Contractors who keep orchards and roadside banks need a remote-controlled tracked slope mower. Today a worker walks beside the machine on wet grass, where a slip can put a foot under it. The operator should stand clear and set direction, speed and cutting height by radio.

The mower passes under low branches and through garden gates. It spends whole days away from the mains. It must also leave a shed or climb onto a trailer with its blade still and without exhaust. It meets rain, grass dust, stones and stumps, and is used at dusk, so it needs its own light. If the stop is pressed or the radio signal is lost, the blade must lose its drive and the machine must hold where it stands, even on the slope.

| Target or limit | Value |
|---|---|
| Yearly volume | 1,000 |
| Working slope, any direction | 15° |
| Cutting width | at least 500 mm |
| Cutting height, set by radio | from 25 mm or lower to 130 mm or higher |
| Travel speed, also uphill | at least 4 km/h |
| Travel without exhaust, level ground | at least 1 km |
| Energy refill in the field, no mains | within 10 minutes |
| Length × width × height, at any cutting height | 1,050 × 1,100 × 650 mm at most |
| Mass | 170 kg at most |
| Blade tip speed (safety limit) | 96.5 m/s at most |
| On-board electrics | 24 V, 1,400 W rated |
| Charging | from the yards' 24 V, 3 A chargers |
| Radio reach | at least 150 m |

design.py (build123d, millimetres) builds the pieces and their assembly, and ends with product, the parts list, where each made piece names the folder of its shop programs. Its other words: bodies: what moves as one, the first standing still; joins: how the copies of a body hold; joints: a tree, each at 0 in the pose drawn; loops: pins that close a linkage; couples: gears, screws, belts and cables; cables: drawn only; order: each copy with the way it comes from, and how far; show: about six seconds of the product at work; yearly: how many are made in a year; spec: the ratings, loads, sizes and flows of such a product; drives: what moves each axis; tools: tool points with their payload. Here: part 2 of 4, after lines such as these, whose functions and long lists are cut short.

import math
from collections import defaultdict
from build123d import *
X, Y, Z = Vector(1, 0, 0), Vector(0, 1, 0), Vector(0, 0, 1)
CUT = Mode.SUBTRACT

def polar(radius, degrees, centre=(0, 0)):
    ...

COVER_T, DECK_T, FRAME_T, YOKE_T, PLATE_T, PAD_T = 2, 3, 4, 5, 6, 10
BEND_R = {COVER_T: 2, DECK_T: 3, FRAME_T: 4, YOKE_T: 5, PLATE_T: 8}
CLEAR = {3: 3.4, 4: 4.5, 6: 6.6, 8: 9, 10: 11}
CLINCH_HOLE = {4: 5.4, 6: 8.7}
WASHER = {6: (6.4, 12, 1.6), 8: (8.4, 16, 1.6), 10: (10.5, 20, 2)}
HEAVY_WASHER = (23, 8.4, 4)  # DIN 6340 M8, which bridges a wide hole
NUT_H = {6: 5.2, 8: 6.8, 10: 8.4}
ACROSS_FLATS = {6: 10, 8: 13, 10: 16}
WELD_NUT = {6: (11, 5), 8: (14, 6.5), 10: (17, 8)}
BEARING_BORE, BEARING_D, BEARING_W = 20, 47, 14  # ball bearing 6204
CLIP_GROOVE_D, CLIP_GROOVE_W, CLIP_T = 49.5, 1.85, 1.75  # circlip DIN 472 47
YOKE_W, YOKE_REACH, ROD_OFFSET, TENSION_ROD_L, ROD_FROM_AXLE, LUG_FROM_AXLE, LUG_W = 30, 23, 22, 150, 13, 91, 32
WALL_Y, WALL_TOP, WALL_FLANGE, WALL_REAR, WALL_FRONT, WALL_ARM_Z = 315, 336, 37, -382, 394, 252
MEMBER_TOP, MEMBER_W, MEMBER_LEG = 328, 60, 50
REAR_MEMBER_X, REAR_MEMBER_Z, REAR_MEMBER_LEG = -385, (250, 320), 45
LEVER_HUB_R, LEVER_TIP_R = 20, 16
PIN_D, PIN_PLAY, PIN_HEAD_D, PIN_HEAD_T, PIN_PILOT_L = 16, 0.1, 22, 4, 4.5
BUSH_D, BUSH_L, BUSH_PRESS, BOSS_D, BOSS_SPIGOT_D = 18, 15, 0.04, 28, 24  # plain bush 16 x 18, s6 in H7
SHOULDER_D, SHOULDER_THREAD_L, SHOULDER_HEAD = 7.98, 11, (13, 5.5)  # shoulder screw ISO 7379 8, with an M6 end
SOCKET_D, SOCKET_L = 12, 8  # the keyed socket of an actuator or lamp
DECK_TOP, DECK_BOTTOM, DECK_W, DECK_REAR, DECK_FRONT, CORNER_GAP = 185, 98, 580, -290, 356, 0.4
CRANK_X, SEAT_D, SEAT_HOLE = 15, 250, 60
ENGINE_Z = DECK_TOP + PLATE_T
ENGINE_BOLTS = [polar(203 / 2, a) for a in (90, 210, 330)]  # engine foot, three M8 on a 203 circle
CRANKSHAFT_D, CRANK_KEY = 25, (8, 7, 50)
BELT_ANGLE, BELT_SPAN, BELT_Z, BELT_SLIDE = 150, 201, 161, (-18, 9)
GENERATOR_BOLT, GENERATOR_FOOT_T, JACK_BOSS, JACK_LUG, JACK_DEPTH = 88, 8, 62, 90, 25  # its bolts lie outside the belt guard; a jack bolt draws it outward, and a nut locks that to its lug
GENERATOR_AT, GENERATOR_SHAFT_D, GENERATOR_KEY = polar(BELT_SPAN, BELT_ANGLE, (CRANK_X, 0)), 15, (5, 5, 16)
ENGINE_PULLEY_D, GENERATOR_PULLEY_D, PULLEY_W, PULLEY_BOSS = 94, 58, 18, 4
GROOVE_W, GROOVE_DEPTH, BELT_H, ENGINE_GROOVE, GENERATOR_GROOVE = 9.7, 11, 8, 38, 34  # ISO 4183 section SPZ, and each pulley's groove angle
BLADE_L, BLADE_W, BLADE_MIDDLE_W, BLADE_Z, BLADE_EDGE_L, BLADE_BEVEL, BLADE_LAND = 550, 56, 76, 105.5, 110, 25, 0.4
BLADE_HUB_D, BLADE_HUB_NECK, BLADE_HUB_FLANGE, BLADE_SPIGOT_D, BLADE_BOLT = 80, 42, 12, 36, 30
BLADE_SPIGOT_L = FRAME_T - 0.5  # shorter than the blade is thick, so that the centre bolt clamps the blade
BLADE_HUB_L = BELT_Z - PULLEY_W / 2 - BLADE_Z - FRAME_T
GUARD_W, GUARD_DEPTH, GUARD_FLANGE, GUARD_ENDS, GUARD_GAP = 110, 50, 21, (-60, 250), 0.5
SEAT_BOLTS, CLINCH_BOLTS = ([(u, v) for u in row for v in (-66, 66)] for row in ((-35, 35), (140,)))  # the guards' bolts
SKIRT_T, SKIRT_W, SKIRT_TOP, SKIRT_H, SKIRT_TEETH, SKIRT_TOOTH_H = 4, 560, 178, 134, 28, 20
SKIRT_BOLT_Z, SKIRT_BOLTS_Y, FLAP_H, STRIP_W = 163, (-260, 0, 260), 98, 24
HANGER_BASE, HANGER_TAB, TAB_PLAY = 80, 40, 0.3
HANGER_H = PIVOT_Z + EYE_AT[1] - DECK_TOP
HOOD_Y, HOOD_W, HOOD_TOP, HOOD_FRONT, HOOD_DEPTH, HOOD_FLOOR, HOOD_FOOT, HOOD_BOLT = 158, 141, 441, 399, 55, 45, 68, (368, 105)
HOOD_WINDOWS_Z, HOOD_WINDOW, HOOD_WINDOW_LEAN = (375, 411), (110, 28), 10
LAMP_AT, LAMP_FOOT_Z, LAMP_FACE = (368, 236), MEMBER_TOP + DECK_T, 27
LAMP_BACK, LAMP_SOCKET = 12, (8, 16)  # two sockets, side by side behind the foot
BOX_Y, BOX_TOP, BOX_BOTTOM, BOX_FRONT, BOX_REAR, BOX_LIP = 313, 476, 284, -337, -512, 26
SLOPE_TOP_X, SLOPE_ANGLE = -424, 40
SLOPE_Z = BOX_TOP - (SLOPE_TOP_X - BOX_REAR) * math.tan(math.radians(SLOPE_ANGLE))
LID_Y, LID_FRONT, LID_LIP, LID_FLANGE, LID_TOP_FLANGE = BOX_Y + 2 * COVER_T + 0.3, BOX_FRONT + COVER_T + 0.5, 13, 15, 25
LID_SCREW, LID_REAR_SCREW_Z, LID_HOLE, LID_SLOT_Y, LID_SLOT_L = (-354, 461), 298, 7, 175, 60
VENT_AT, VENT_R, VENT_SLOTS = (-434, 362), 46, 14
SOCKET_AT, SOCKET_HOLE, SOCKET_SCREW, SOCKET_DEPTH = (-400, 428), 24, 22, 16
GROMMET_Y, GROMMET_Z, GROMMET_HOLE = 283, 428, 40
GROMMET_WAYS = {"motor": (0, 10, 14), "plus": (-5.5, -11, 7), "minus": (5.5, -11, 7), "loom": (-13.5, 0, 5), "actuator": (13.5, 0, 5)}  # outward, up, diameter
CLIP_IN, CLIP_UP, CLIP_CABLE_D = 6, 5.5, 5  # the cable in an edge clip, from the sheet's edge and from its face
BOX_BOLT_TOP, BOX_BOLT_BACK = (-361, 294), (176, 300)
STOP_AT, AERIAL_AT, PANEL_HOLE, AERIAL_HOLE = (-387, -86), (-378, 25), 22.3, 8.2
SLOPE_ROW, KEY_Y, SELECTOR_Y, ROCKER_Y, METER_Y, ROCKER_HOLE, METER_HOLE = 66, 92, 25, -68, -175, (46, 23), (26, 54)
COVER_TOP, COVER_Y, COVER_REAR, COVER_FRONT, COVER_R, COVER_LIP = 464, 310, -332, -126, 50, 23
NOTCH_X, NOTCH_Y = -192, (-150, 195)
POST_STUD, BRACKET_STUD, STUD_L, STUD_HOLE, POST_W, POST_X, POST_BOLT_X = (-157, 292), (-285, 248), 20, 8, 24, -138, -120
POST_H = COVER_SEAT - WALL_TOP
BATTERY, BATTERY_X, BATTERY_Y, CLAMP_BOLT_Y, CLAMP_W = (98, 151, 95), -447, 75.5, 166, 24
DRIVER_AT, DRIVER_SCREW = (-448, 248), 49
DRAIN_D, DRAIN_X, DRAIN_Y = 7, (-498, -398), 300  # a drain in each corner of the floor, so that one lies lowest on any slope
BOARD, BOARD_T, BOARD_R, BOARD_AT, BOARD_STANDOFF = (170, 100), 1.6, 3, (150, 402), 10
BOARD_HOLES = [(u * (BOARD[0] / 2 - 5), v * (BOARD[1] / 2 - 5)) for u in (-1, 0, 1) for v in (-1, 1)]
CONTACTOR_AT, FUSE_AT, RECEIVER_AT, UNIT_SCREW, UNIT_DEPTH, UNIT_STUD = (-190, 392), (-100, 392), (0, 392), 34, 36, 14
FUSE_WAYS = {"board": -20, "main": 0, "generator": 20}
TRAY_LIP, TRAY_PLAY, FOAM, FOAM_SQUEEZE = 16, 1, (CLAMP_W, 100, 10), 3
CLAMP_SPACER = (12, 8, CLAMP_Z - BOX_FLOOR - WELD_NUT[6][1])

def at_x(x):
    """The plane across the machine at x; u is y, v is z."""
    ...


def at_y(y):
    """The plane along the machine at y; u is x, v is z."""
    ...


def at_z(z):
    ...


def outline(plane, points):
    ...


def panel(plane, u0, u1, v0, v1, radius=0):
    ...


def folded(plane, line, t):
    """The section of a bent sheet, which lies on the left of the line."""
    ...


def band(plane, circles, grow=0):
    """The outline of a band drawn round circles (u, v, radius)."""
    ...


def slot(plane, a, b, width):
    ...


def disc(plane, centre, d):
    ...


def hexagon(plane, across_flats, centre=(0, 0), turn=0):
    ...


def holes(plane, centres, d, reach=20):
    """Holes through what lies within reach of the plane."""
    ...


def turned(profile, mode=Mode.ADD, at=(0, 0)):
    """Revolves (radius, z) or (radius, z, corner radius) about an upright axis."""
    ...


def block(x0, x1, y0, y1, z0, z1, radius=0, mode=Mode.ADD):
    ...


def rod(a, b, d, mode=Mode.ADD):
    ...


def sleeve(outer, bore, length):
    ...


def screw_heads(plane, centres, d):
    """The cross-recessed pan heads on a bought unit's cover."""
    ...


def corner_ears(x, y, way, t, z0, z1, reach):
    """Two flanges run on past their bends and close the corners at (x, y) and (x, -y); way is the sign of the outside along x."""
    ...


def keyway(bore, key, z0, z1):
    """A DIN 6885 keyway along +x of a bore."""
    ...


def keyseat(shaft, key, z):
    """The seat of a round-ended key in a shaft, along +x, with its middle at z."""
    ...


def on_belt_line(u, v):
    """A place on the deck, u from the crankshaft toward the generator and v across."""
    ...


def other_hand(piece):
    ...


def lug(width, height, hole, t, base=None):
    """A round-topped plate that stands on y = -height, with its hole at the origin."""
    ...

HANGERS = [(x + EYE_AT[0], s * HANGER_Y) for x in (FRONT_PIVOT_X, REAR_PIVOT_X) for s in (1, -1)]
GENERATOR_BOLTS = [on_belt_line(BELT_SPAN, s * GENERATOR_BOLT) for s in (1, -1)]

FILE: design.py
def make_deck():
    """A pan whose four walls reach 7.5 below the blade; its top is z = 0."""
    half, depth, clear = DECK_W / 2, DECK_TOP - DECK_BOTTOM, BEND_R[DECK_T] + DECK_T + 2
    with BuildPart() as deck:
        extrude(folded(at_x(DECK_REAR + clear), [(half, -depth), (half, 0), (-half, 0), (-half, -depth)], DECK_T), DECK_FRONT - DECK_REAR - 2 * clear, X)
        extrude(folded(at_y(clear - half), [(DECK_FRONT, -depth), (DECK_FRONT, 0), (DECK_REAR, 0), (DECK_REAR, -depth)], DECK_T), DECK_W - 2 * clear, Y)
        for x, way in ((DECK_FRONT, 1), (DECK_REAR, -1)):
            corner_ears(x, half, way, DECK_T, -depth, -clear, clear)
            holes(at_x(x), [(y, SKIRT_BOLT_Z - DECK_TOP) for y in SKIRT_BOLTS_Y], CLEAR[6])
        holes(Plane.XY, [(CRANK_X, 0)], SEAT_HOLE)
        holes(Plane.XY, [(CRANK_X + x, y) for x, y in ENGINE_BOLTS] + GENERATOR_BOLTS, CLEAR[8])
        holes(Plane.XY, [on_belt_line(*bolt) for bolt in SEAT_BOLTS], CLEAR[6])
        holes(Plane.XY, [on_belt_line(*bolt) for bolt in CLINCH_BOLTS], CLINCH_HOLE[6])
        extrude(slot(Plane.XY, *(on_belt_line(BELT_SPAN + u, 0) for u in BELT_SLIDE), 36), DECK_T, -Z, mode=CUT)  # the generator slides to tension its belt
        u, v = (HANGER_TAB + TAB_PLAY) / 2, (PLATE_T + TAB_PLAY) / 2
        extrude([panel(Plane.XY, x - u, x + u, y - v, y + v) for x, y in HANGERS], DECK_T, -Z, mode=CUT)
    return deck.part


SEAT_TAPS = [(x - CRANK_X, y) for x, y in (on_belt_line(*bolt) for bolt in SEAT_BOLTS)]


def make_engine_seat():
    with BuildPart() as seat:
        with BuildSketch():
            Circle(SEAT_D / 2)
            Circle(SEAT_HOLE / 2, mode=CUT)
            with Locations(*ENGINE_BOLTS):
                Circle(CLEAR[8] / 2, mode=CUT)
            with Locations(*SEAT_TAPS):
                Circle(6 / 2, mode=CUT)  # tapped M6
        extrude(amount=PLATE_T)
    return seat.part


def make_deck_hanger():
    """Its tab stands in a slot of the deck, and its eye takes a bush."""
    with BuildPart() as hanger:
        add(lug(2 * LEVER_TIP_R, HANGER_H, BUSH_D, PLATE_T, HANGER_BASE))
        block(-HANGER_TAB / 2, HANGER_TAB / 2, -HANGER_H - DECK_T, -HANGER_H, -PLATE_T / 2, PLATE_T / 2)
    return hanger.part


def skirt_holes():
    holes(Plane.XY, [(y, SKIRT_BOLT_Z - SKIRT_TOP) for y in SKIRT_BOLTS_Y], CLEAR[6])


def make_front_skirt():
    """Rubber with a toothed lower edge; its top edge is v = 0."""
    half, pitch = SKIRT_W / 2, SKIRT_W / SKIRT_TEETH
    teeth = [point for k in range(SKIRT_TEETH) for point in ((k * pitch - half + pitch / 2 - 2, -SKIRT_H), (k * pitch - half + pitch / 2 + 2, -SKIRT_H),
                                                             ((k + 1) * pitch - half, SKIRT_TOOTH_H - SKIRT_H, 1 if k < SKIRT_TEETH - 1 else 0))]
    with BuildPart() as skirt:
        extrude(outline(Plane.XY, [(half, 0, 3), (-half, 0, 3), (-half, SKIRT_TOOTH_H - SKIRT_H), *teeth]), SKIRT_T, Z)
        skirt_holes()
    return skirt.part


def make_rear_flap():
    with BuildPart() as flap:
        extrude(panel(Plane.XY, -SKIRT_W / 2, SKIRT_W / 2, -FLAP_H, 0, 6), SKIRT_T, Z)
        skirt_holes()
    return flap.part


def make_flap_strip():
    middle = SKIRT_BOLT_Z - SKIRT_TOP
    with BuildPart() as strip:
        extrude(panel(Plane.XY, -SKIRT_W / 2, SKIRT_W / 2, middle - STRIP_W / 2, middle + STRIP_W / 2, 4), DECK_T, Z)
        skirt_holes()
    return strip.part


def groove_width(angle, depth=GROOVE_DEPTH):
    return GROOVE_W - 2 * depth * math.tan(math.radians(angle / 2))


def pulley(d, angle, bore, key):
    """The belt's plane is z = 0; the boss bears on the shaft's collar."""
    r, half, boss, floor = d / 2, PULLEY_W / 2, bore / 2 + 8, groove_width(angle) / 2
    with BuildPart() as sheave:
        turned([(bore / 2 + 0.5, -half), (r, -half), (r, -GROOVE_W / 2), (r - GROOVE_DEPTH, -floor), (r - GROOVE_DEPTH, floor), (r, GROOVE_W / 2),
                (r, half), (boss, half), (boss, half + PULLEY_BOSS), (bore / 2 + 0.5, half + PULLEY_BOSS), (bore / 2, half + PULLEY_BOSS - 0.5), (bore / 2, 0.5 - half)])
        keyway(bore, key, -half, half + PULLEY_BOSS)
    return sheave.part


def make_engine_pulley():
    return pulley(ENGINE_PULLEY_D, ENGINE_GROOVE, CRANKSHAFT_D, CRANK_KEY)


def make_generator_pulley():
    return pulley(GENERATOR_PULLEY_D, GENERATOR_GROOVE, GENERATOR_SHAFT_D, GENERATOR_KEY)


def make_belt():
    """Section XPZ, along +x from the crankshaft; its cogs are left out."""
    circles, narrow = [(0, 0, ENGINE_PULLEY_D / 2), (BELT_SPAN, 0, GENERATOR_PULLEY_D / 2)], groove_width(ENGINE_GROOVE, BELT_H) / 2
    with BuildPart() as belt:
        section = outline(at_y(0), [(-circles[0][2] + u, v) for u, v in ((0, -GROOVE_W / 2), (BELT_H, -narrow), (BELT_H, narrow), (0, GROOVE_W / 2))])
        sweep(section, band(Plane.XY, circles).outer_wire())
    return belt.part


def guard_pan(end):
    """The pan under the belt is parted at the crankshaft, so that each part slides off the blade's hub; the flanges lie on the deck at z = 0."""
    half, edge, bend, way = GUARD_W / 2, GUARD_W / 2 + GUARD_FLANGE, BEND_R[COVER_T] + COVER_T, 1 if end > 0 else -1
    mouth, wall = way * GUARD_GAP / 2, end + way * (bend + 1)
    with BuildPart() as guard:
        line = [(-edge, -COVER_T), (-half, -COVER_T), (-half, -GUARD_DEPTH), (half, -GUARD_DEPTH), (half, -COVER_T), (edge, -COVER_T)]
        extrude(folded(at_x(mouth), line, COVER_T), abs(end - mouth), X * way)
        extrude(folded(at_y(bend + 1 - half), [(end - way, -GUARD_DEPTH), (wall, -GUARD_DEPTH), (wall, -1)][::way], COVER_T), GUARD_W - 2 * bend - 2, Y)
        holes(Plane.XY, [bolt for bolt in SEAT_BOLTS + CLINCH_BOLTS if bolt[0] * way > 0], CLEAR[6])
        holes(at_z(-GUARD_DEPTH), [(0, 0)], BLADE_HUB_NECK + 6)
    return guard.part


def make_belt_guard():
    return guard_pan(GUARD_ENDS[1])


def make_pulley_guard():
    return guard_pan(GUARD_ENDS[0])


def make_blade_hub():
    """The blade lies under z = 0, centred by the spigot."""
    bore, spigot, flange, neck = CRANKSHAFT_D / 2, BLADE_SPIGOT_D / 2, BLADE_HUB_D / 2, BLADE_HUB_NECK / 2
    with BuildPart() as hub:
        turned([(bore, -BLADE_SPIGOT_L), (spigot - 0.5, -BLADE_SPIGOT_L), (spigot, 0.5 - BLADE_SPIGOT_L), (spigot, 0), (flange, 0), (flange, BLADE_HUB_FLANGE), (neck, BLADE_HUB_FLANGE, 3),
                (neck, BLADE_HUB_L), (bore + 0.5, BLADE_HUB_L), (bore, BLADE_HUB_L - 0.5)])
        keyway(CRANKSHAFT_D, CRANK_KEY, -BLADE_SPIGOT_L, BLADE_HUB_L)
        holes(Plane.XY, [(0, BLADE_BOLT), (0, -BLADE_BOLT)], 8)  # tapped M8
    return hub.part


def make_blade_washer():
    """The crankshaft's bolt clamps the blade with it; if a stone shears the two drive bolts, the blade slips and stays captive."""
    with BuildPart() as washer:
        with BuildSketch():
            Circle(BLADE_HUB_D / 2)
            Circle(CLEAR[10] / 2, mode=CUT)
            with Locations((0, BLADE_BOLT), (0, -BLADE_BOLT)):
                Circle(CLEAR[8] / 2, mode=CUT)
        extrude(amount=PLATE_T)
    return washer.part


BLADE_TIP = math.sqrt(BLADE_L ** 2 - BLADE_W ** 2) / 2


def make_blade():
    """It lies along y and turns clockwise, seen from above; each leading edge is bevelled from the top."""
    w, middle, run = BLADE_W / 2, BLADE_MIDDLE_W / 2, (FRAME_T - BLADE_LAND) / math.tan(math.radians(BLADE_BEVEL))
    half = [(w, BLADE_TIP), (-w, BLADE_TIP, 6), (-w, 90, 40), (-middle, 40, 40), (-middle, -40, 40), (-w, -90, 40)]
    with BuildPart() as blade:
        extrude(outline(Plane.XY, half + [(-p[0], -p[1], *p[2:]) for p in half]), FRAME_T, Z)
        for s in (1, -1):
            wedge = outline(at_y(s * (BLADE_TIP - BLADE_EDGE_L)), [(s * w, BLADE_LAND), (s * w, FRAME_T), (s * (w - run), FRAME_T)])
            extrude(wedge, BLADE_EDGE_L, Y * s, mode=CUT)
        holes(Plane.XY, [(0, 0)], BLADE_SPIGOT_D + 0.3)
        holes(Plane.XY, [(0, BLADE_BOLT), (0, -BLADE_BOLT)], CLEAR[8])
    return blade.part


# ---------------------------------------------------------------- engine and generator; the origin is the crankshaft on the engine's foot

COLLAR_Z = BELT_Z + PULLEY_W / 2 + PULLEY_BOSS
SHAFT_END_Z = BLADE_Z + 4
CRANK_KEY_Z = COLLAR_Z - 3 - CRANK_KEY[2] / 2
FUEL_AT, DIPSTICK_AT, RECOIL_AT, STARTER_AT, EXHAUST_AT = (-130, 90), (-28, -151), (-100, -97), (-112, -92), (202, 106)
# Rows across the engine: x, half width, height of the widest line, top or bottom
COWL_ROWS = [(-146, 40, 257, 274), (-132, 72, 257, 284), (-105, 102, 257, 290), (-65, 126, 257, 293), (-15, 137, 256, 294), (35, 137, 253, 292), (85, 131, 248, 287),
             (130, 120, 241, 278), (170, 105, 233, 265), (202, 89, 226, 250), (222, 70, 221, 237), (232, 48, 219, 227)]
TANK_ROWS = [(x, half - 4, base, keel) for (x, half, base, _), keel in zip(COWL_ROWS, (200, 176, 166, 160, 158, 158, 158, 160, 166, 178, 194, 210))]
GRILLE = [(-38, 84, 8), (-48, 127, 5), (25, 129, 80), (85, 118, 150), (140, 94, 150), (192, 58, 10), (196, 24, 4), (122, 22, 150), (50, 38, 100)]
SPINE = [(56, -11), (182, -8, 6), (182, 8, 6), (56, 11)]
NOSE_PLATE = [(206, -1), (206, 34), (192, 70), (215, 46), (220, -1)]


def half_round(x, half, base, crown, fullness):
    """A section across the engine, flat on its base and full toward its crown."""
    ways = [polar(1, a) for a in range(0, 181, 18)]
    reach = [(abs(u) ** fullness + abs(v) ** fullness) ** (-1 / fullness) for u, v in ways]
    points = [Vector(x, half * u * r, base + (crown - base) * round(v, 9) * r) for (u, v), r in zip(ways, reach)]
    return Wire([Edge.make_spline(points, parameters=list(range(len(points)))), Edge.make_line(points[-1], points[0])])


def engine_form(rows, fullness, inset=0, short=0):
    ends = {0: short, len(rows) - 1: -short}
    return Solid.make_loft([half_round(x + ends.get(k, 0), half - inset, base - inset, crown - inset, fullness) for k, (x, half, base, crown) in enumerate(rows)])


def within(point, corners):
    """Whether a point lies inside a polygon."""
    return sum((a[1] > point[1]) != (b[1] > point[1]) and point[0] < a[0] + (point[1] - a[1]) * (b[0] - a[0]) / (b[1] - a[1])
               for a, b in zip(corners, corners[1:] + corners[:1])) % 2


def make_engine_cowl():
    """The top cover, with its two sunk honeycomb grilles, its raised spine, its rows of slots and the seat of the medallion."""
    cells = [(-40 + 11.5 * (i + j % 2 / 2), 30 + 10 * j) for i in range(22) for j in range(10)]
    sky = at_z(300)
    vents = [hexagon(sky, 8.5, cell, 30) for cell in cells if all(within(polar(6.5, a, cell), GRILLE) for a in range(0, 360, 60))]
    vents += [panel(sky, x - 3.5, x + 3.5, -13, 13, 1.5) for x in range(-126, -60, 14)] + [panel(sky, x - 4, x + 4, -6, 6) for x in range(66, 150, 20)]
    vents += [slot(sky, (x, 14), (x + 3, 25), 4.5) for x in (58, 68, 78)]
    vents += [outline(sky, [polar(r, 118), (*polar(r + 3, 136), 50), polar(r, 154), polar(r + 4, 154), (*polar(r + 7, 136), 50), polar(r + 4, 118)]) for r in (56, 65)]
    sunk = Part() + [Solid.extrude(outline(sky, corners), Z * -75) for corners in (GRILLE, NOSE_PLATE)] - engine_form(COWL_ROWS, 2.7, 2)
    with BuildPart() as cowl:
        add(engine_form(COWL_ROWS, 2.7))
        add(Solid.extrude(outline(sky, SPINE), Z * -75) & engine_form(COWL_ROWS, 2.7, -2))
        add(engine_form(COWL_ROWS[:-1], 2.7, 5, 5), mode=CUT)
        split(bisect_by=Plane.ZX)
        add(sunk, mode=CUT)
        add([Solid.extrude(vent, Z * -75) for vent in vents], mode=CUT)
        mirror(about=Plane.XZ)
        turned([(0, 286), (52, 286), (52, 293), (51, 295), (48, 295), (48, 293), (0, 293)])
        rod((0, 0, 293), (0, 0, 300), 96, CUT)
        extrude([disc(sky, FUEL_AT, 76), disc(sky, RECOIL_AT, 66)], 60, -Z, mode=CUT)
    return cowl.part


def make_engine_medallion():
    with BuildPart() as medallion:
        turned([(0, 293), (47.5, 293), (47.5, 295, 1), (0, 295)])
    return medallion.part


def make_engine_tank():
    """Fan housing and fuel tank, with the recoil drum, filler neck and filler cap; the recoil's handle and rope are taken off."""
    with BuildPart() as tank:
        add(engine_form(TANK_ROWS, 4))
        for s in (1, -1):
            extrude(outline(at_y(s * 84), [(120, 200, 6), (190, 206, 6), (185, 180, 6), (135, 176, 6)]), 50, Y * s, mode=CUT)
            extrude(outline(at_y(s * 124), [(-55, 232, 4), (60, 226, 2), (-55, 205, 4)]), 20, Y * s, mode=CUT)
            extrude(panel(at_y(s * 102), -92, -64, 184, 230, 5), 30, Y * s, mode=CUT)
        turned([(0, 240), (88, 240), (84, 274, 6), (0, 274)])
        turned([(97, 112), (112, 112, 4), (122, 175), (97, 175)])
        block(-140, -48, -120, -38, 100, 151, mode=CUT)
        block(18, 130, 66, 160, 100, 155, mode=CUT)
        block(58, 130, -130, 70, 100, 155, mode=CUT)
        block(-100, 216, -57, 57, 140, 161, mode=CUT)
        rod((0, 0, 100), (0, 0, 158), 194, CUT)
        rod((*RECOIL_AT, 236), (*RECOIL_AT, 300), 62, CUT)
        turned([(0, 178), (34, 178, 8), (34, 222, 8), (22, 234), (22, 254), (0, 254)], at=FUEL_AT)
        turned([(0, 254), (28, 254), (27, 279, 4), (0, 279)], at=FUEL_AT)
        extrude([disc(at_z(256), polar(29, 30 * k, FUEL_AT), 6) for k in range(12)], 25, Z, mode=CUT)
    return tank.part


def make_engine_block():
    """Crankcase, finned cylinder, head, carburettor and oil filler tube."""
    with BuildPart() as engine:
        turned([(0, 0), (116, 0), (116, 16, 3), (98, 16, 4), (98, 70), (102, 70), (102, 80), (96, 80), (96, 150, 8), (80, 150), (80, 158), (0, 158)])
        block(60, 215, -42, 42, 72, 150, 8)
        extrude([panel(at_x(x), -56, 56, 58, 154, 14) for x in range(104, 210, 12)], 4, X)
        extrude(panel(at_x(215), -46, 46, 70, 160, 12), 13, X)
        block(20, 66, 70, 140, 105, 150, 6)
        rod((45, 118, 105), (45, 118, 72), 40)
        rod((EXHAUST_AT[0], -40, EXHAUST_AT[1]), (EXHAUST_AT[0], -64, EXHAUST_AT[1]), 26)
        rod((150, 50, 105), (150, 75, 105), 30)
        rod((DIPSTICK_AT[0], -85, 45), (*DIPSTICK_AT, 75), 24)
        rod((*DIPSTICK_AT, 62), (*DIPSTICK_AT, 156), 28)
        block(STARTER_AT[0] - 20, -50, STARTER_AT[1] - 20, -40, 128, 150, 4)
        rod((0, 0, 0), (0, 0, 140), 30.1, CUT)
        extrude([disc(Plane.XY, bolt, 8) for bolt in ENGINE_BOLTS], 16, Z, mode=CUT)  # tapped M8
    return engine.part


def make_valve_cover():
    with BuildPart() as cover:
        extrude(panel(at_x(228), -46, 46, 70, 160, 12), 3, X)
        loft([panel(at_x(231), -38, 38, 78, 152, 20), panel(at_x(250), -30, 30, 86, 144, 14)])
        extrude([hexagon(at_x(231), 9, (s * 38, z)) for s in (1, -1) for z in (78, 152)], 6, X)
    return cover.part


def make_exhaust_flange():
    x, z = EXHAUST_AT
    with BuildPart() as flange:
        extrude(band(at_y(-70), [(x, z, 18), (x, z + 24, 9)]), 6, Y)
        extrude(band(at_y(-70), [(x, z, 18), (x, z - 24, 9)]), 6, Y)
        extrude([hexagon(at_y(-64), 10, (x, z + s * 24)) for s in (1, -1)], 6, Y)
    return flange.part


def make_engine_throttle():
    """The control plate on the carburettor, with its screws, the governor's arm and the link."""
    face = Plane((0, 127, 0), x_dir=-X, z_dir=Y)
    with BuildPart() as throttle:
        extrude(outline(at_y(124), [(22, 150), (64, 150), (64, 157), (88, 157, 3), (88, 180, 3), (-26, 180, 6), (-26, 157, 3), (22, 157)]), 3, Y)
        screw_heads(face, [(-80, 169), (-62, 172), (18, 169)], 9)
        extrude([slot(at_y(127), (0, 166), (0, 134), 10), slot(at_y(127), (0, 134), (-27, 86), 11)], 3, Y)
        extrude(hexagon(at_y(130), 10, (-27, 86)), 4, Y)
        rod((-27, 94, 86), (-27, 127, 86), 6)
        rod((0, 129, 163), (52, 129, 163), 3)
        rod((52, 126, 163), (52, 132, 163), 8)
    return throttle.part


def make_engine_starter():
    with BuildPart() as starter:
        turned([(0, 38), (30, 38, 5), (30, 128), (0, 128)], at=STARTER_AT)
        block(STARTER_AT[0] - 22, STARTER_AT[0] + 22, STARTER_AT[1] - 56, STARTER_AT[1] - 24, 84, 126, 4)
        extrude([hexagon(at_z(126), 10, (STARTER_AT[0] + s * 11, STARTER_AT[1] - 43)) for s in (1, -1)], 6, Z)
    return starter.part


def make_silencer():
    """The silencer in its slotted guard."""
    with BuildPart() as silencer:
        block(105, 245, -172, -70, 45, 152, 14)
        extrude([slot(at_z(152), (126, y), (224, y), 7) for y in range(-151, -85, 15)], 4, -Z, mode=CUT)
        extrude([slot(at_x(245), (y, 66), (y, 131), 7) for y in range(-151, -85, 15)], 4, -X, mode=CUT)
        extrude([slot(at_y(-172), (x, 66), (x, 131), 7) for x in range(126, 230, 14)], 4, Y, mode=CUT)
    return silencer.part


def make_air_filter():
    with BuildPart() as case:
        block(72, 228, 75, 150, 40, 150, 10)
        block(68, 232, 128, 140, 36, 154, 5)
        block(76, 224, 125, 178, 44, 146, 12)
        extrude([slot(at_z(150), (88, y), (212, y), 4) for y in (92, 104, 116)], 2, Z)
        for x in (110, 190):  # the cover's clips
            block(x - 9, x + 9, 122, 152, 144, 157, 2)
        extrude([slot(at_x(228), (y, 58), (y, 132), 5) for y in (92, 104, 116)], 3, -X, mode=CUT)
    return case.part


def make_dipstick():
    with BuildPart() as cap:
        turned([(0, 156), (21, 156), (21, 172, 4), (0, 174)], at=DIPSTICK_AT)
        extrude(outline(at_y(DIPSTICK_AT[1]), [(DIPSTICK_AT[0] + u, v, r) for u, v, r in ((-20, 168, 0), (20, 168, 0), (12, 187, 6), (-12, 187, 6))]), 3.5, both=True)
    return cap.part


def make_crankshaft():
    r, collar, end = CRANKSHAFT_D / 2, COLLAR_Z - ENGINE_Z, SHAFT_END_Z - ENGINE_Z
    with BuildPart() as shaft:
        turned([(0, 139.8), (15, 139.8), (15, collar), (r, collar), (r, end + 1), (r - 1, end), (5, end), (5, end + 28), (0, end + 28)])
        keyseat(CRANKSHAFT_D, CRANK_KEY, CRANK_KEY_Z - ENGINE_Z)
    return shaft.part


BOOT_ANGLE, BOOT_Z, BOOT_D = 90 - BELT_ANGLE, 114, 14


def make_generator():
    """Its foot slides on the deck at z = 0, with +x along the belt; two slotted ears are clamped from above, and the jack bolt draws its boss."""
    ears, ties = [[(-u, s * GENERATOR_BOLT) for u in BELT_SLIDE] for s in (1, -1)], [polar(51, a) for a in range(45, 360, 90)]
    with BuildPart() as generator:
        extrude(band(Plane.XY, [(0, 0, 52), (*ears[0][0], 12), (*ears[0][1], 12)]), GENERATOR_FOOT_T, Z)
        extrude(band(Plane.XY, [(0, 0, 52), (*ears[1][1], 12), (*ears[1][0], 12)]), GENERATOR_FOOT_T, Z)
        turned([(0, 0), (50, 0), (50, 30), (47, 30), (47, 95), (50, 95), (50, 138, 8), (0, 138)])
        for d, z0, z1 in ((12, 20, 30), (6, 30, 95), (12, 95, 100)):  # four through bolts in their lugs
            extrude([disc(at_z(z0), tie, d) for tie in ties], z1 - z0, Z)
        rod((40, 0, ROD_OFFSET), (JACK_BOSS, 0, ROD_OFFSET), 22)
        extrude([slot(Plane((0, 0, 0), x_dir=(*polar(1, a + 90), 0), z_dir=(*polar(1, a), 0)).offset(46), (0, 106), (0, 124), 7) for a in range(15, 360, 30)], 6, mode=CUT)
        extrude([slot(Plane.XY, *ear, CLEAR[8]) for ear in ears], GENERATOR_FOOT_T, Z, mode=CUT)
        rod((0, 0, 0), (0, 0, 125), 20.1, CUT)
        rod((JACK_BOSS - JACK_DEPTH, 0, ROD_OFFSET), (JACK_BOSS, 0, ROD_OFFSET), 10, CUT)  # tapped M10
    return generator.part


def make_generator_boot():
    """The rubber boot over the plus terminal."""
    with BuildPart() as boot:
        rod((*polar(50, BOOT_ANGLE), BOOT_Z), (*polar(92, BOOT_ANGLE), BOOT_Z), BOOT_D)
        fillet(boot.edges().filter_by(GeomType.CIRCLE).sort_by(Axis.Y)[0], 4)
    return boot.part


def make_generator_cap():
    """The perforated cover of rectifier and regulator."""
    with BuildPart() as cap:
        turned([(0, 138), (38, 138), (36, 166, 5), (0, 166)])
        extrude([disc(at_z(166), polar(r, 360 / n * k), 6) for r, n in ((12, 6), (24, 12)) for k in range(n)], 5, -Z, mode=CUT)
    return cap.part


GENERATOR_THREAD_Z, GENERATOR_THREAD_L = BELT_Z - PULLEY_W / 2 + 1 - DECK_TOP, 16
GENERATOR_KEY_Z = BELT_Z + 2.5


def make_generator_shaft():
    r, collar = GENERATOR_SHAFT_D / 2, COLLAR_Z - DECK_TOP
    with BuildPart() as shaft:
        turned([(0, 124.8), (10, 124.8), (10, collar), (r, collar), (r, GENERATOR_THREAD_Z), (5, GENERATOR_THREAD_Z), (5, GENERATOR_THREAD_Z - GENERATOR_THREAD_L),
                (0, GENERATOR_THREAD_Z - GENERATOR_THREAD_L)])
        keyseat(GENERATOR_SHAFT_D, GENERATOR_KEY, GENERATOR_KEY_Z - DECK_TOP)
    return shaft.part


# ---------------------------------------------------------------- lamps, box and covers

def make_left_hood():
    """Front, top, floor, inner side and foot from one blank; the lamp clamps the floor. The inner side's outer face is y = 0."""
    front, back, bend = HOOD_FRONT, HOOD_FRONT - HOOD_DEPTH, BEND_R[DECK_T] + DECK_T
    with BuildPart() as hood:
        extrude(folded(at_y(bend + 1), [(front - HOOD_FLOOR, MEMBER_TOP), (front, MEMBER_TOP), (front, HOOD_TOP), (back, HOOD_TOP)], DECK_T), HOOD_W - bend - 1, Y)
        extrude(panel(at_z(HOOD_TOP), back, front - bend - 1, 0, bend + 1), DECK_T, -Z)
        extrude(folded(at_z(MEMBER_TOP + bend + 1), [(back, 0), (front, 0), (front, 20)], DECK_T), HOOD_TOP - MEMBER_TOP - 2 * bend - 2, Z)
        extrude(folded(at_x(back), [(-HOOD_FOOT, MEMBER_TOP), (DECK_T, MEMBER_TOP), (DECK_T, HOOD_TOP - DECK_T - 0.3)], DECK_T), HOOD_DEPTH - bend - 1, X)
        (w, h), lean = HOOD_WINDOW, HOOD_WINDOW_LEAN
        inner = LAMP_AT[1] - HOOD_Y - 4 - (w + lean) / 2
        extrude([outline(at_x(front), [(inner, z - h / 2, 2), (inner + w, z - h / 2, 12), (inner + w + lean, z + h / 2, 2), (inner + lean, z + h / 2, 12)]) for z in HOOD_WINDOWS_Z], DECK_T, -X, mode=CUT)
        holes(at_z(MEMBER_TOP), [(x, y - HOOD_Y) for x, y in (HOOD_BOLT, LAMP_AT)], CLEAR[8])
    return hood.part


def make_right_hood():
    return other_hand(make_left_hood())


LAMP_Z = sum(HOOD_WINDOWS_Z) / 2 - LAMP_FOOT_Z


def make_lamp():
    """A finned LED lamp on its foot, which stands on z = 0 and is tapped M8."""
    with BuildPart() as lamp:
        extrude(panel(at_x(0), -59, 59, LAMP_Z - 37, LAMP_Z + 37, 10), LAMP_FACE - 5, X)
        extrude(panel(at_x(-8), -54, 54, LAMP_Z - 32, LAMP_Z + 32, 10), 8, X)
        extrude([panel(at_x(-20), y - 1.5, y + 1.5, LAMP_Z - 28, LAMP_Z + 28) for y in range(-45, 50, 10)], 12, X)
        block(-LAMP_BACK, LAMP_BACK, -16, 16, 0, LAMP_Z - 30)
        extrude([disc(at_x(-LAMP_BACK), (s * LAMP_SOCKET[0], LAMP_SOCKET[1]), SOCKET_D) for s in (1, -1)], SOCKET_L, -X)
        rod((0, 0, 0), (0, 0, 16), 8, CUT)
    return lamp.part


def make_lamp_lens():
    with BuildPart() as lens:
        extrude(panel(at_x(LAMP_FACE - 5), -58, 58, LAMP_Z - 36, LAMP_Z + 36, 9), 5, X)
        extrude([disc(at_x(LAMP_FACE), (y, z - LAMP_FOOT_Z), 24) for y in range(-39, 40, 26) for z in HOOD_WINDOWS_Z], 1.5, X, taper=45)
    return lens.part


def make_box_body():
    """Floor, step over the frame and front wall."""
    rear = BOX_REAR + COVER_T
    line = [(rear, BOX_BOTTOM + BOX_LIP), (rear, BOX_BOTTOM), (REAR_MEMBER_X, BOX_BOTTOM), (REAR_MEMBER_X, WALL_TOP), (BOX_FRONT, WALL_TOP), (BOX_FRONT, BOX_TOP - 4)]
    with BuildPart() as body:
        extrude(folded(at_y(-BOX_Y), line, COVER_T), 2 * BOX_Y, Y)
        holes(at_x(rear), [(0, LID_REAR_SCREW_Z)], CLINCH_HOLE[6])
        holes(at_z(BOX_BOTTOM), [(BATTERY_X, s * CLAMP_BOLT_Y) for s in (1, -1)], CLEAR[6])
        holes(at_z(BOX_BOTTOM), [(DRIVER_AT[0], s * DRIVER_AT[1] + e * DRIVER_SCREW) for s in (1, -1) for e in (1, -1)], CLINCH_HOLE[4])
        holes(at_z(BOX_BOTTOM), [(x, s * DRAIN_Y) for x in DRAIN_X for s in (1, -1)], DRAIN_D)
        holes(at_x(REAR_MEMBER_X), [(s * BOX_BOLT_BACK[0], BOX_BOLT_BACK[1]) for s in (1, -1)], CLEAR[8])
        holes(at_z(WALL_TOP), [(BOX_BOLT_TOP[0], s * BOX_BOLT_TOP[1]) for s in (1, -1)], CLEAR[8])
        holes(at_x(BOX_FRONT), [(s * GROMMET_Y, GROMMET_Z) for s in (1, -1)], GROMMET_HOLE)
        holes(at_x(BOX_FRONT), [(BOARD_AT[0] + u, BOARD_AT[1] + v) for u, v in BOARD_HOLES], 4.2)
        holes(at_x(BOX_FRONT), [(y + e * UNIT_SCREW, z) for y, z in (CONTACTOR_AT, FUSE_AT) for e in (1, -1)], CLINCH_HOLE[4])
    return body.part

def box_end(socket):
    """u is x and v is z. Its edge stays clear of the lid's bends."""
    inset, corner = 4, 4 * math.tan(math.radians(SLOPE_ANGLE / 2))
    with BuildPart() as end:
        with BuildSketch():
            add(outline(Plane.XY, [(BOX_REAR + inset, BOX_BOTTOM, 2), (REAR_MEMBER_X, BOX_BOTTOM, 3), (REAR_MEMBER_X, WALL_TOP, 2), (BOX_FRONT, WALL_TOP, 3), (BOX_FRONT, BOX_TOP - inset, 2),
                                   (SLOPE_TOP_X + corner, BOX_TOP - inset, 3), (BOX_REAR + inset, SLOPE_Z - inset * math.tan(math.radians(45 - SLOPE_ANGLE / 2)), 3)]))
            with Locations(VENT_AT):
                Circle(4, mode=CUT)
                with PolarLocations(0, VENT_SLOTS, start_angle=90):
                    Polygon((13, -1.1), (VENT_R, -4.2), (VENT_R, 4.2), (13, 1.1), align=None, mode=CUT)
            with Locations(LID_SCREW):
                Circle(CLINCH_HOLE[6] / 2, mode=CUT)
            if socket:
                with Locations(SOCKET_AT):
                    Circle(SOCKET_HOLE / 2, mode=CUT)
                    with Locations((SOCKET_SCREW, 0), (-SOCKET_SCREW, 0)):
                        Circle(CLINCH_HOLE[4] / 2, mode=CUT)
        extrude(amount=COVER_T / 2, both=True)
    return end.part


def make_left_box_end():
    return box_end(True)


def make_right_box_end():
    return box_end(False)


SLOPE = Plane((SLOPE_TOP_X, 0, BOX_TOP), x_dir=Vector(-1, 0, 0).rotate(Axis.Y, -SLOPE_ANGLE), z_dir=Z.rotate(Axis.Y, -SLOPE_ANGLE))  # u runs down the slope, v to the right


def make_box_lid():
    """Top, control panel and back from one blank, each with a flange at both ends."""
    line = [(LID_FRONT, BOX_TOP - LID_LIP), (LID_FRONT, BOX_TOP), (SLOPE_TOP_X, BOX_TOP), (BOX_REAR, SLOPE_Z), (BOX_REAR, BOX_BOTTOM - COVER_T)]
    bend = BEND_R[COVER_T] + COVER_T
    half, turns = LID_Y - bend - 1, (90, SLOPE_ANGLE, 90 - SLOPE_ANGLE, 0)
    with BuildPart() as lid:
        extrude(folded(at_y(-half), line, COVER_T), 2 * half, Y)
        for k, depth in enumerate((LID_TOP_FLANGE, LID_FLANGE, LID_FLANGE)):
            a, b = (Vector(x, 0, z) for x, z in line[k + 1:k + 3])
            way, length = (b - a).normalized(), (b - a).length
            first, last = (math.tan(math.radians(turn / 2)) for turn in turns[k:k + 2])
            start, stop = bend * first + 1, length - bend * last - bool(last)
            across = Plane(a + way * start, x_dir=Y, z_dir=-way)
            extrude(folded(across, [(LID_Y, -depth), (LID_Y, 0), (-LID_Y, 0), (-LID_Y, -depth)], COVER_T), stop - start, way)
            beside, lean = Plane(a, x_dir=way, z_dir=-Y), depth - bend
            mitres = [[(start, bend), (start + lean * first * (k > 0), depth), (start, depth)], [(stop, bend), (stop, depth), (stop - lean * last, depth)]]
            for mitre in mitres[k == 0:1 + (k < 2)]:
                for s in (1, -1):
                    extrude(Pos(0, s * LID_Y, 0) * outline(beside, mitre), COVER_T, Y * -s, mode=CUT)
        for s in (1, -1):  # two slots in the front bend, outside the box's wall
            block(LID_FRONT - bend - 0.5, LID_FRONT, s * LID_SLOT_Y - LID_SLOT_L / 2, s * LID_SLOT_Y + LID_SLOT_L / 2, BOX_TOP - bend - 0.5, BOX_TOP, mode=CUT)
        holes(at_z(BOX_TOP), [STOP_AT], PANEL_HOLE, 5)
        holes(at_z(BOX_TOP), [AERIAL_AT], AERIAL_HOLE, 5)
        holes(SLOPE, [(SLOPE_ROW, -KEY_Y), (SLOPE_ROW, -SELECTOR_Y)], PANEL_HOLE, 5)
        for y, (down, wide) in ((ROCKER_Y, ROCKER_HOLE), (METER_Y, METER_HOLE)):
            extrude(panel(SLOPE, SLOPE_ROW - down / 2, SLOPE_ROW + down / 2, -y - wide / 2, -y + wide / 2), 5, both=True, mode=CUT)
        holes(at_y(0), [LID_SCREW], LID_HOLE, LID_Y + 1)
        holes(at_x(BOX_REAR), [(0, LID_REAR_SCREW_Z)], LID_HOLE, 5)
    return lid.part


def make_top_cover():
    """Its top is z = 0; the notch lets the engine rise."""
    bend = BEND_R[DECK_T] + DECK_T
    y, x, lip_rear = COVER_Y - bend - 1, COVER_FRONT - bend - 1, COVER_REAR + COVER_R
    with BuildPart() as cover:
        extrude(outline(Plane.XY, [(COVER_REAR, -y, COVER_R - 6), (x, -y), (x, NOTCH_Y[0]), (NOTCH_X, NOTCH_Y[0], 10), (NOTCH_X, NOTCH_Y[1], 24), (x, NOTCH_Y[1]), (x, y), (COVER_REAR, y, COVER_R - 6)]),
                DECK_T, -Z)
        extrude(folded(at_x(lip_rear), [(COVER_Y, -COVER_LIP), (COVER_Y, 0), (y - 1, 0)], DECK_T), x - lip_rear, X)
        extrude(folded(at_x(lip_rear), [(1 - y, 0), (-COVER_Y, 0), (-COVER_Y, -COVER_LIP)], DECK_T), x - lip_rear, X)
        for y0, y1 in ((-y, NOTCH_Y[0]), (NOTCH_Y[1], y)):
            extrude(folded(at_y(y0), [(COVER_FRONT, -COVER_LIP), (COVER_FRONT, 0), (x - 1, 0)], DECK_T), y1 - y0, Y)
        corner_ears(COVER_FRONT, COVER_Y, 1, DECK_T, -COVER_LIP, -bend - 1, bend + 1)
        holes(Plane.XY, [(u, s * v) for u, v in (POST_STUD, BRACKET_STUD) for s in (1, -1)], STUD_HOLE, 5)
    return cover.part


def make_cover_post():
    """A Z of strip: its foot is bolted to the wall at z = 0, and its top carries a stud."""
    with BuildPart() as post:
        line = [(POST_STUD[0] - 11, POST_H - YOKE_T), (POST_X - YOKE_T, POST_H - YOKE_T), (POST_X - YOKE_T, 0), (POST_BOLT_X + 11, 0)]
        extrude(folded(at_y(-POST_W / 2), line, YOKE_T), POST_W, Y)
        holes(Plane.XY, [(POST_BOLT_X, 0)], CLEAR[6])
        holes(at_z(POST_H), [(POST_STUD[0], 0)], 6)
    return post.part


def make_cover_bracket():
    """Welded to the box's front wall; its top is z = 0."""
    with BuildPart() as bracket:
        extrude(folded(at_y(-POST_W / 2), [(BRACKET_STUD[0] + 12, 0), (BOX_FRONT, 0), (BOX_FRONT, -36)], YOKE_T), POST_W, Y)
        holes(Plane.XY, [(BRACKET_STUD[0], 0)], 6)
    return bracket.part


def make_battery_tray():
    """Four lips locate the batteries; it is welded to the box's floor."""
    x, y, bend = BATTERY[0] / 2 + TRAY_PLAY + COVER_T, BATTERY_Y + BATTERY[1] / 2 + TRAY_PLAY + COVER_T, BEND_R[COVER_T] + COVER_T
    with BuildPart() as tray:
        extrude(folded(at_y(bend + 2 - y), [(-x, TRAY_LIP), (-x, 0), (x, 0), (x, TRAY_LIP)], COVER_T), 2 * (y - bend - 2), Y)
        extrude(folded(at_x(bend + 2 - x), [(-y, TRAY_LIP), (-y, 0), (y, 0), (y, TRAY_LIP)], COVER_T), 2 * (x - bend - 2), X)
        extrude([panel(Plane.XY, -30, 30, s * BATTERY_Y - 55, s * BATTERY_Y + 55, 8) for s in (1, -1)], COVER_T, Z, mode=CUT)
    return tray.part


def make_battery_clamp():
    with BuildPart() as clamp:
        with BuildSketch():
            RectangleRounded(CLAMP_W, 2 * CLAMP_BOLT_Y + CLAMP_W, 5)
            with Locations((0, CLAMP_BOLT_Y), (0, -CLAMP_BOLT_Y)):
                Circle(CLEAR[6] / 2, mode=CUT)
        extrude(amount=FRAME_T)
    return clamp.part


def make_clamp_spacer():
    return sleeve(*CLAMP_SPACER)


def make_foam_pad():
    """It is stuck under the clamp at z = 0, and drawn at its free thickness."""
    with BuildPart() as pad:
        block(-FOAM[0] / 2, FOAM[0] / 2, -FOAM[1] / 2, FOAM[1] / 2, -FOAM[2], 0)
    return pad.part


def make_control_board():
    with BuildPart() as board:
        with BuildSketch():
            RectangleRounded(*BOARD, BOARD_R)
            with Locations(*BOARD_HOLES):
                Circle(3.2 / 2, mode=CUT)
        extrude(amount=BOARD_T)
    return board.part


# ---------------------------------------------------------------- bought electrics; a panel's face is z = 0

TERMINAL_X, TERMINAL_Y, TERMINAL_H = 36, 60, 8


def make_battery():
    with BuildPart() as battery:
        extrude(panel(Plane.XY, -BATTERY[0] / 2, BATTERY[0] / 2, -BATTERY[1] / 2, BATTERY[1] / 2, 4), BATTERY[2], Z)
        fillet(battery.faces().sort_by(Axis.Z)[0].edges(), 2.5)
        extrude([disc(at_z(BATTERY[2]), (TERMINAL_X, s * TERMINAL_Y), 12) for s in (1, -1)], TERMINAL_H, Z)
    return battery.part


def make_motor_driver():
    with BuildPart() as driver:
        extrude(panel(Plane.XY, -42, 42, -DRIVER_SCREW - 7, DRIVER_SCREW + 7, 4), 3, Z)
        block(-42, 42, -40, 40, 3, 36)
        extrude([panel(at_z(36), x - 1, x + 1, -40, 40) for x in range(-41, 14, 9)], 14, Z)
        block(20, 40, -34, 34, 36, 46)
        holes(Plane.XY, [(0, DRIVER_SCREW), (0, -DRIVER_SCREW)], CLEAR[4])
    return driver.part


def wall_unit(width, height, studs):
    """A case on a foot with two screw holes, and terminal studs on its face."""
    with BuildPart() as unit:
        extrude(slot(Plane.XY, (-UNIT_SCREW, 0), (UNIT_SCREW, 0), 16), 3, Z)
        extrude(panel(Plane.XY, -width / 2, width / 2, -height / 2, height / 2, 5), UNIT_DEPTH, Z)
        extrude([disc(at_z(UNIT_DEPTH), stud, 10) for stud in studs], 8, Z)
        holes(Plane.XY, [(UNIT_SCREW, 0), (-UNIT_SCREW, 0)], CLEAR[4])
    return unit.part


def make_contactor():
    return wall_unit(56, 56, [(UNIT_STUD, 0), (-UNIT_STUD, 0)])


def make_fuse_holder():
    """One stud from the battery, and one behind each of its three fuses."""
    return wall_unit(52, 64, [(UNIT_STUD, 0), *((-UNIT_STUD, -up) for up in FUSE_WAYS.values())])


def make_receiver():
    with BuildPart() as receiver:
        block(-24, 24, -17, 17, 0, 15)
        fillet(receiver.edges().filter_by(Axis.Z), 3)
    return receiver.part


def panel_barrel(depth):
    """The 22 mm barrel of a switch, with its thread for the panel nut."""
    turned([(0, 0), (11, 0), (11, -depth), (0, -depth)])


def make_stop_switch():
    with BuildPart() as switch:
        panel_barrel(44)
        turned([(6.1, 0), (16, 0), (16, 8, 2), (12, 13), (6.1, 13)])
    return switch.part


def make_stop_button():
    with BuildPart() as button:
        turned([(0, 0), (6, 0), (6, 17), (18, 17), (20, 19), (20, 26, 3), (0, 29)])
    return button.part


def make_key_switch():
    """With the key in it, and its weather cap open on its strap."""
    with BuildPart() as switch:
        panel_barrel(36)
        turned([(0, 0), (19, 0), (19, 16, 3), (14, 18), (14, 26, 3), (0, 26)])
        extrude(outline(at_y(0), [(-4, 24), (4, 24), (4, 31), (13, 35, 3), (13, 54, 8), (-13, 54, 8), (-13, 35, 3), (-4, 31)]), 3, both=True)
        holes(at_y(0), [(0, 48)], 5)
        extrude([disc(at_z(3), polar(20, 30 * k), 5) for k in range(12)], 14, Z, mode=CUT)
        block(-4, 4, -20, -12, 21, 23)
        turned([(0, 14), (12, 14, 2), (12, 26), (10, 26), (10, 16), (0, 16)], at=(0, -30))
    return switch.part


def make_selector():
    with BuildPart() as switch:
        panel_barrel(36)
        turned([(0, 0), (16, 0), (16, 2), (15, 2), (15, 11, 1.5), (12.6, 11), (12.6, 8), (12, 8), (12, 14), (0, 14)])
        extrude(outline(at_y(0), [(-13, 13), (15, 13), (13, 27, 3), (-12, 25, 3)]), 3.5, both=True)
    return switch.part


def snap_in(hole, rim, height, depth):
    """A bezel over a body whose two spring catches hook under the panel."""
    u, v = hole[0] / 2 - 0.15, hole[1] / 2 - 0.15
    block(-u, u, -v, v, -depth, 0)
    extrude(panel(Plane.XY, -u - rim, u + rim, -v - rim, v + rim, 2), height, Z)
    for s in (1, -1):
        extrude(outline(at_y(0), [(s * (u - 0.1), -COVER_T - 0.1), (s * (u + 0.7), -COVER_T - 0.1), (s * (u - 0.1), -COVER_T - 7)]), 4, both=True)


def make_lamp_switch():
    with BuildPart() as switch:
        snap_in(ROCKER_HOLE, 4, 3, 24)
        extrude(outline(at_y(0), [(-20, 2), (20, 2), (20, 6), (0, 7), (-20, 13)]), 10, both=True)
    return switch.part


def make_battery_meter():
    with BuildPart() as meter:
        snap_in(METER_HOLE, 3.5, 3, 16)
        block(-8, 4, -19, 19, 2, 3, mode=CUT)
        extrude([disc(at_z(3), (10, v), 5) for v in (0, 11)], 1, Z)
    return meter.part


def make_meter_display():
    with BuildPart() as display:
        block(-8, 4, -19, 19, 2, 2.8)
    return display.part


def make_charge_socket():
    """An oval flange and a keyed mouth, with two female contacts sunk in it."""
    screws = [(s * SOCKET_SCREW, 0) for s in (1, -1)]
    with BuildPart() as socket:
        extrude([band(Plane.XY, [(0, 0, 17), (*screw, 6)]) for screw in screws], 3, Z)
        turned([(0, -SOCKET_DEPTH), (SOCKET_HOLE / 2 - 0.2, -SOCKET_DEPTH), (SOCKET_HOLE / 2 - 0.2, 8), (9, 8), (9, 0), (0, 0)])
        rod((0, 0, 0), (0, 0, 8), 18, CUT)
        block(-1.5, 1.5, 7, 10, 0, 8)
        extrude([disc(Plane.XY, (u, 0), 3) for u in (-4, 4)], 10, -Z, mode=CUT)
        holes(Plane.XY, screws, CLEAR[4])
    return socket.part


def make_socket_cap():
    """It closes the charging socket's mouth."""
    with BuildPart() as cap:
        turned([(SOCKET_HOLE / 2 - 0.2, 3), (15, 3), (15, 11, 3), (0, 11), (0, 8), (SOCKET_HOLE / 2 - 0.2, 8)])
        block(-5, 5, 13, 19, 5, 8)
    return cap.part


def make_aerial():
    with BuildPart() as aerial:
        turned([(0, -14), (4, -14), (4, 0), (9, 0), (9, 3), (7.5, 3), (7.5, 5), (8.5, 5), (8.3, 56), (7.7, 56.5), (8.2, 57), (8, 70, 5), (0, 70)])
    return aerial.part


def make_panel_nut():
    with BuildPart() as nut:
        extrude(hexagon(Plane.XY, 27), 5, Z)
        holes(Plane.XY, [(0, 0)], 22)
    return nut.part


def make_grommet():
    """Each cable is gripped in a hole of its own, which is slit to the rim: the plugs pass the wall first, and the leads are laid in from the side."""
    r = GROMMET_HOLE / 2
    with BuildPart() as grommet:
        turned([(0, 3), (r + 2.5, 3, 2), (r + 2.5, 0), (r, 0), (r, -COVER_T), (r + 1, -COVER_T), (r - 1, -COVER_T - 3), (0, -COVER_T - 3)])
        for u, v, d in GROMMET_WAYS.values():
            holes(Plane.XY, [(u, v)], d)
            extrude(slot(Plane.XY, (u, v), (3 * u, 3 * v), 0.2), 10, both=True, mode=CUT)
    return grommet.part


def edge_clip(t):
    """It is pushed along +x over the edge of a sheet, and holds a cable on its +y side."""
    with BuildPart() as clip:
        with BuildSketch():
            add(panel(Plane.XY, -1.5, 10, -t / 2 - 1.5, t / 2 + 1.5, 1))
            with Locations((CLIP_IN, t / 2 + CLIP_UP)):
                Circle(CLIP_CABLE_D / 2 + 2)
                Circle(CLIP_CABLE_D / 2, mode=CUT)
            Rectangle(12, t, align=(Align.MIN, Align.CENTER), mode=CUT)
        extrude(amount=5, both=True)
    return clip.part


def make_wall_clip():
    return edge_clip(FRAME_T)


def make_member_clip():
    return edge_clip(DECK_T)


# ---------------------------------------------------------------- standard parts

def hex_body(d, height):
    """A hexagon with its corners turned off."""
    flats = ACROSS_FLATS[d]
    extrude(hexagon(Plane.XY, flats), height, Z)
    turned([(0, 0), (flats / 2, 0), (flats * 0.58, flats * 0.062), (flats * 0.58, height - flats * 0.062), (flats / 2, height), (0, height)], Mode.INTERSECT)


def shank(d, length):
    lead = min(0.6, 0.12 * d)
    turned([(0, 0), (d / 2, 0), (d / 2, lead - length), (d / 2 - lead, -length), (0, -length)])


def make_bolt(d, length):
    with BuildPart() as bolt:
        hex_body(d, {6: 4, 8: 5.3, 10: 6.4}[d])
        shank(d, length)
    return bolt.part


def make_shoulder_screw(d, length):
    with BuildPart() as screw:
        shank(d, length + SHOULDER_THREAD_L)
        rod((0, 0, -length), (0, 0, 0), SHOULDER_D)
        turned([(0, 0), (SHOULDER_HEAD[0] / 2, 0), (SHOULDER_HEAD[0] / 2, SHOULDER_HEAD[1], 0.8), (0, SHOULDER_HEAD[1])])
        extrude(hexagon(at_z(SHOULDER_HEAD[1]), 4), 3.3, -Z, mode=CUT)
    return screw.part


def make_screw(d, length):
    head, height = {3: (5.6, 2.4), 4: (8, 3.1)}[d]
    with BuildPart() as screw:
        turned([(0, 0), (head / 2, 0), (head / 2, height, height / 2), (0, height)])
        shank(d, length)
        extrude([panel(at_z(height), -d * a, d * a, -d * b, d * b) for a, b in ((0.45, 0.1), (0.1, 0.45))], height / 2, -Z, mode=CUT)
    return screw.part


def make_nut(d, height=None, insert=0):
    height = height or NUT_H[d]
    with BuildPart() as nut:
        hex_body(d, height)
        if insert:
            turned([(0, height), (ACROSS_FLATS[d] * 0.47, height), (ACROSS_FLATS[d] * 0.4, height + insert), (0, height + insert)])
        holes(Plane.XY, [(0, 0)], d)
    return nut.part


def make_lock_nut(d):
    return make_nut(d, insert={6: 1.8, 8: 2.4, 10: 3}[d])


def make_weld_nut(d):
    with BuildPart() as nut:
        extrude(hexagon(Plane.XY, WELD_NUT[d][0]), WELD_NUT[d][1], Z)
        holes(Plane.XY, [(0, 0)], d)
    return nut.part


def make_clinch_nut(d):
    body, height = {4: (7.9, 2), 6: (11, 4)}[d]
    with BuildPart() as nut:
        turned([(d / 2, -0.9), (CLINCH_HOLE[d] / 2, -0.9), (CLINCH_HOLE[d] / 2, 0), (body / 2, 0), (body / 2, height), (d / 2, height)])
    return nut.part


def make_washer(d):
    return sleeve(WASHER[d][1], WASHER[d][0], WASHER[d][2])


def make_heavy_washer():
    return sleeve(*HEAVY_WASHER)


def make_threaded_rod():
    with BuildPart() as bar:
        shank(10, TENSION_ROD_L)
    return bar.part


def make_stud():
    with BuildPart() as stud:
        turned([(0, 0), (3, 0), (3, STUD_L - 0.6), (2.4, STUD_L), (0, STUD_L)])
    return stud.part


def make_key(width, height, length):
    """It stands on x = 0, along z."""
    with BuildPart() as key:
        extrude(slot(at_x(0), (0, (width - length) / 2), (0, (length - width) / 2), width), height, X)
    return key.part


def make_circlip():
    with BuildPart() as clip:
        with BuildSketch():
            Circle(CLIP_GROOVE_D / 2)
            with Locations((1, 0)):
                Circle(21.4, mode=CUT)
            with Locations((CLIP_GROOVE_D / 2, 0)):
                Rectangle(12, 12, mode=CUT)
        extrude(amount=CLIP_T)
    return clip.part


def make_bush(length):
    return sleeve(BUSH_D + BUSH_PRESS, PIN_D, length)


def make_standoff():
    return sleeve(4.2, 3, BOARD_STANDOFF)


def make_inner_ring(width):
    return sleeve(28.6, BEARING_BORE, width)


def make_outer_ring(width):
    return sleeve(BEARING_D, 29.2, width)


# ---------------------------------------------------------------- where each copy sits, and the order in which they go together

PLACES, BODIES, JOINS = defaultdict(list), defaultdict(list, frame=[]), []


def seat(point, z_dir=Z, x_dir=None):
    z_dir = Vector(z_dir)
    return Plane(point, x_dir=x_dir or (Y if abs(z_dir.X) > 0.99 else X), z_dir=z_dir).location


def place(piece, location, body="frame", **joined):
    """Adds a copy to a body and gives its name; weld=copy or press=[copies] joins it."""
    PLACES[piece].append(location)
    name = f"{piece}-{len(PLACES[piece])}"
    BODIES[body].append(name)
    for kind, others in joined.items():
        JOINS.extend([name, other, kind] for other in ([others] if isinstance(others, str) else others))
    return name


def put(copies, way=None, travel=40):
    step = {"put": [copies] if isinstance(copies, str) else list(copies)}
    return step if way is None else {**step, "from": [round(v, 4) for v in Vector(way)], "travel": travel}


def group(name, steps, way, travel):
    return [{"group": name, "steps": steps}, put("@" + name, way, travel)]


def bolts(d, length, points, way, body="frame", washer=False):
    """Hexagon bolts whose heads bear at the points and look along way."""
    lift = Vector(way) * (WASHER[d][2] if washer else 0)
    steps = [put([place(f"Washer M{d}", seat(p, way), body) for p in points], way, 10)] if washer else []
    return steps + [put([place(f"Bolt M{d}x{length}", seat(Vector(p) + lift, way), body) for p in points], way, length + 2)]


def nuts(kind, points, way, body="frame", travel=25, **joined):
    return [put([place(kind, seat(p, way), body, **joined) for p in points], way, travel)]


def shoulder_screw(length, head, way, body):
    """A link's pin: washer and lock nut are drawn against the shoulder, so that nothing is pinched."""
    end = Vector(head) - way * length
    return [put(place(f"Shoulder screw M6x{length}", seat(head, way), body), way, length + SHOULDER_THREAD_L + 2),
            *nuts("Washer M6", [end], -way, body, 14), *nuts("Lock nut M6", [end - way * WASHER[6][2]], -way, body, 14)]


def bearing(location, body, housing, kind="Bearing"):
    """The inner ring slides on a fixed seat; the outer one is pressed into what turns."""
    return [place(f"{kind} inner ring", location), place(f"{kind} outer ring", location, body, press=housing)]
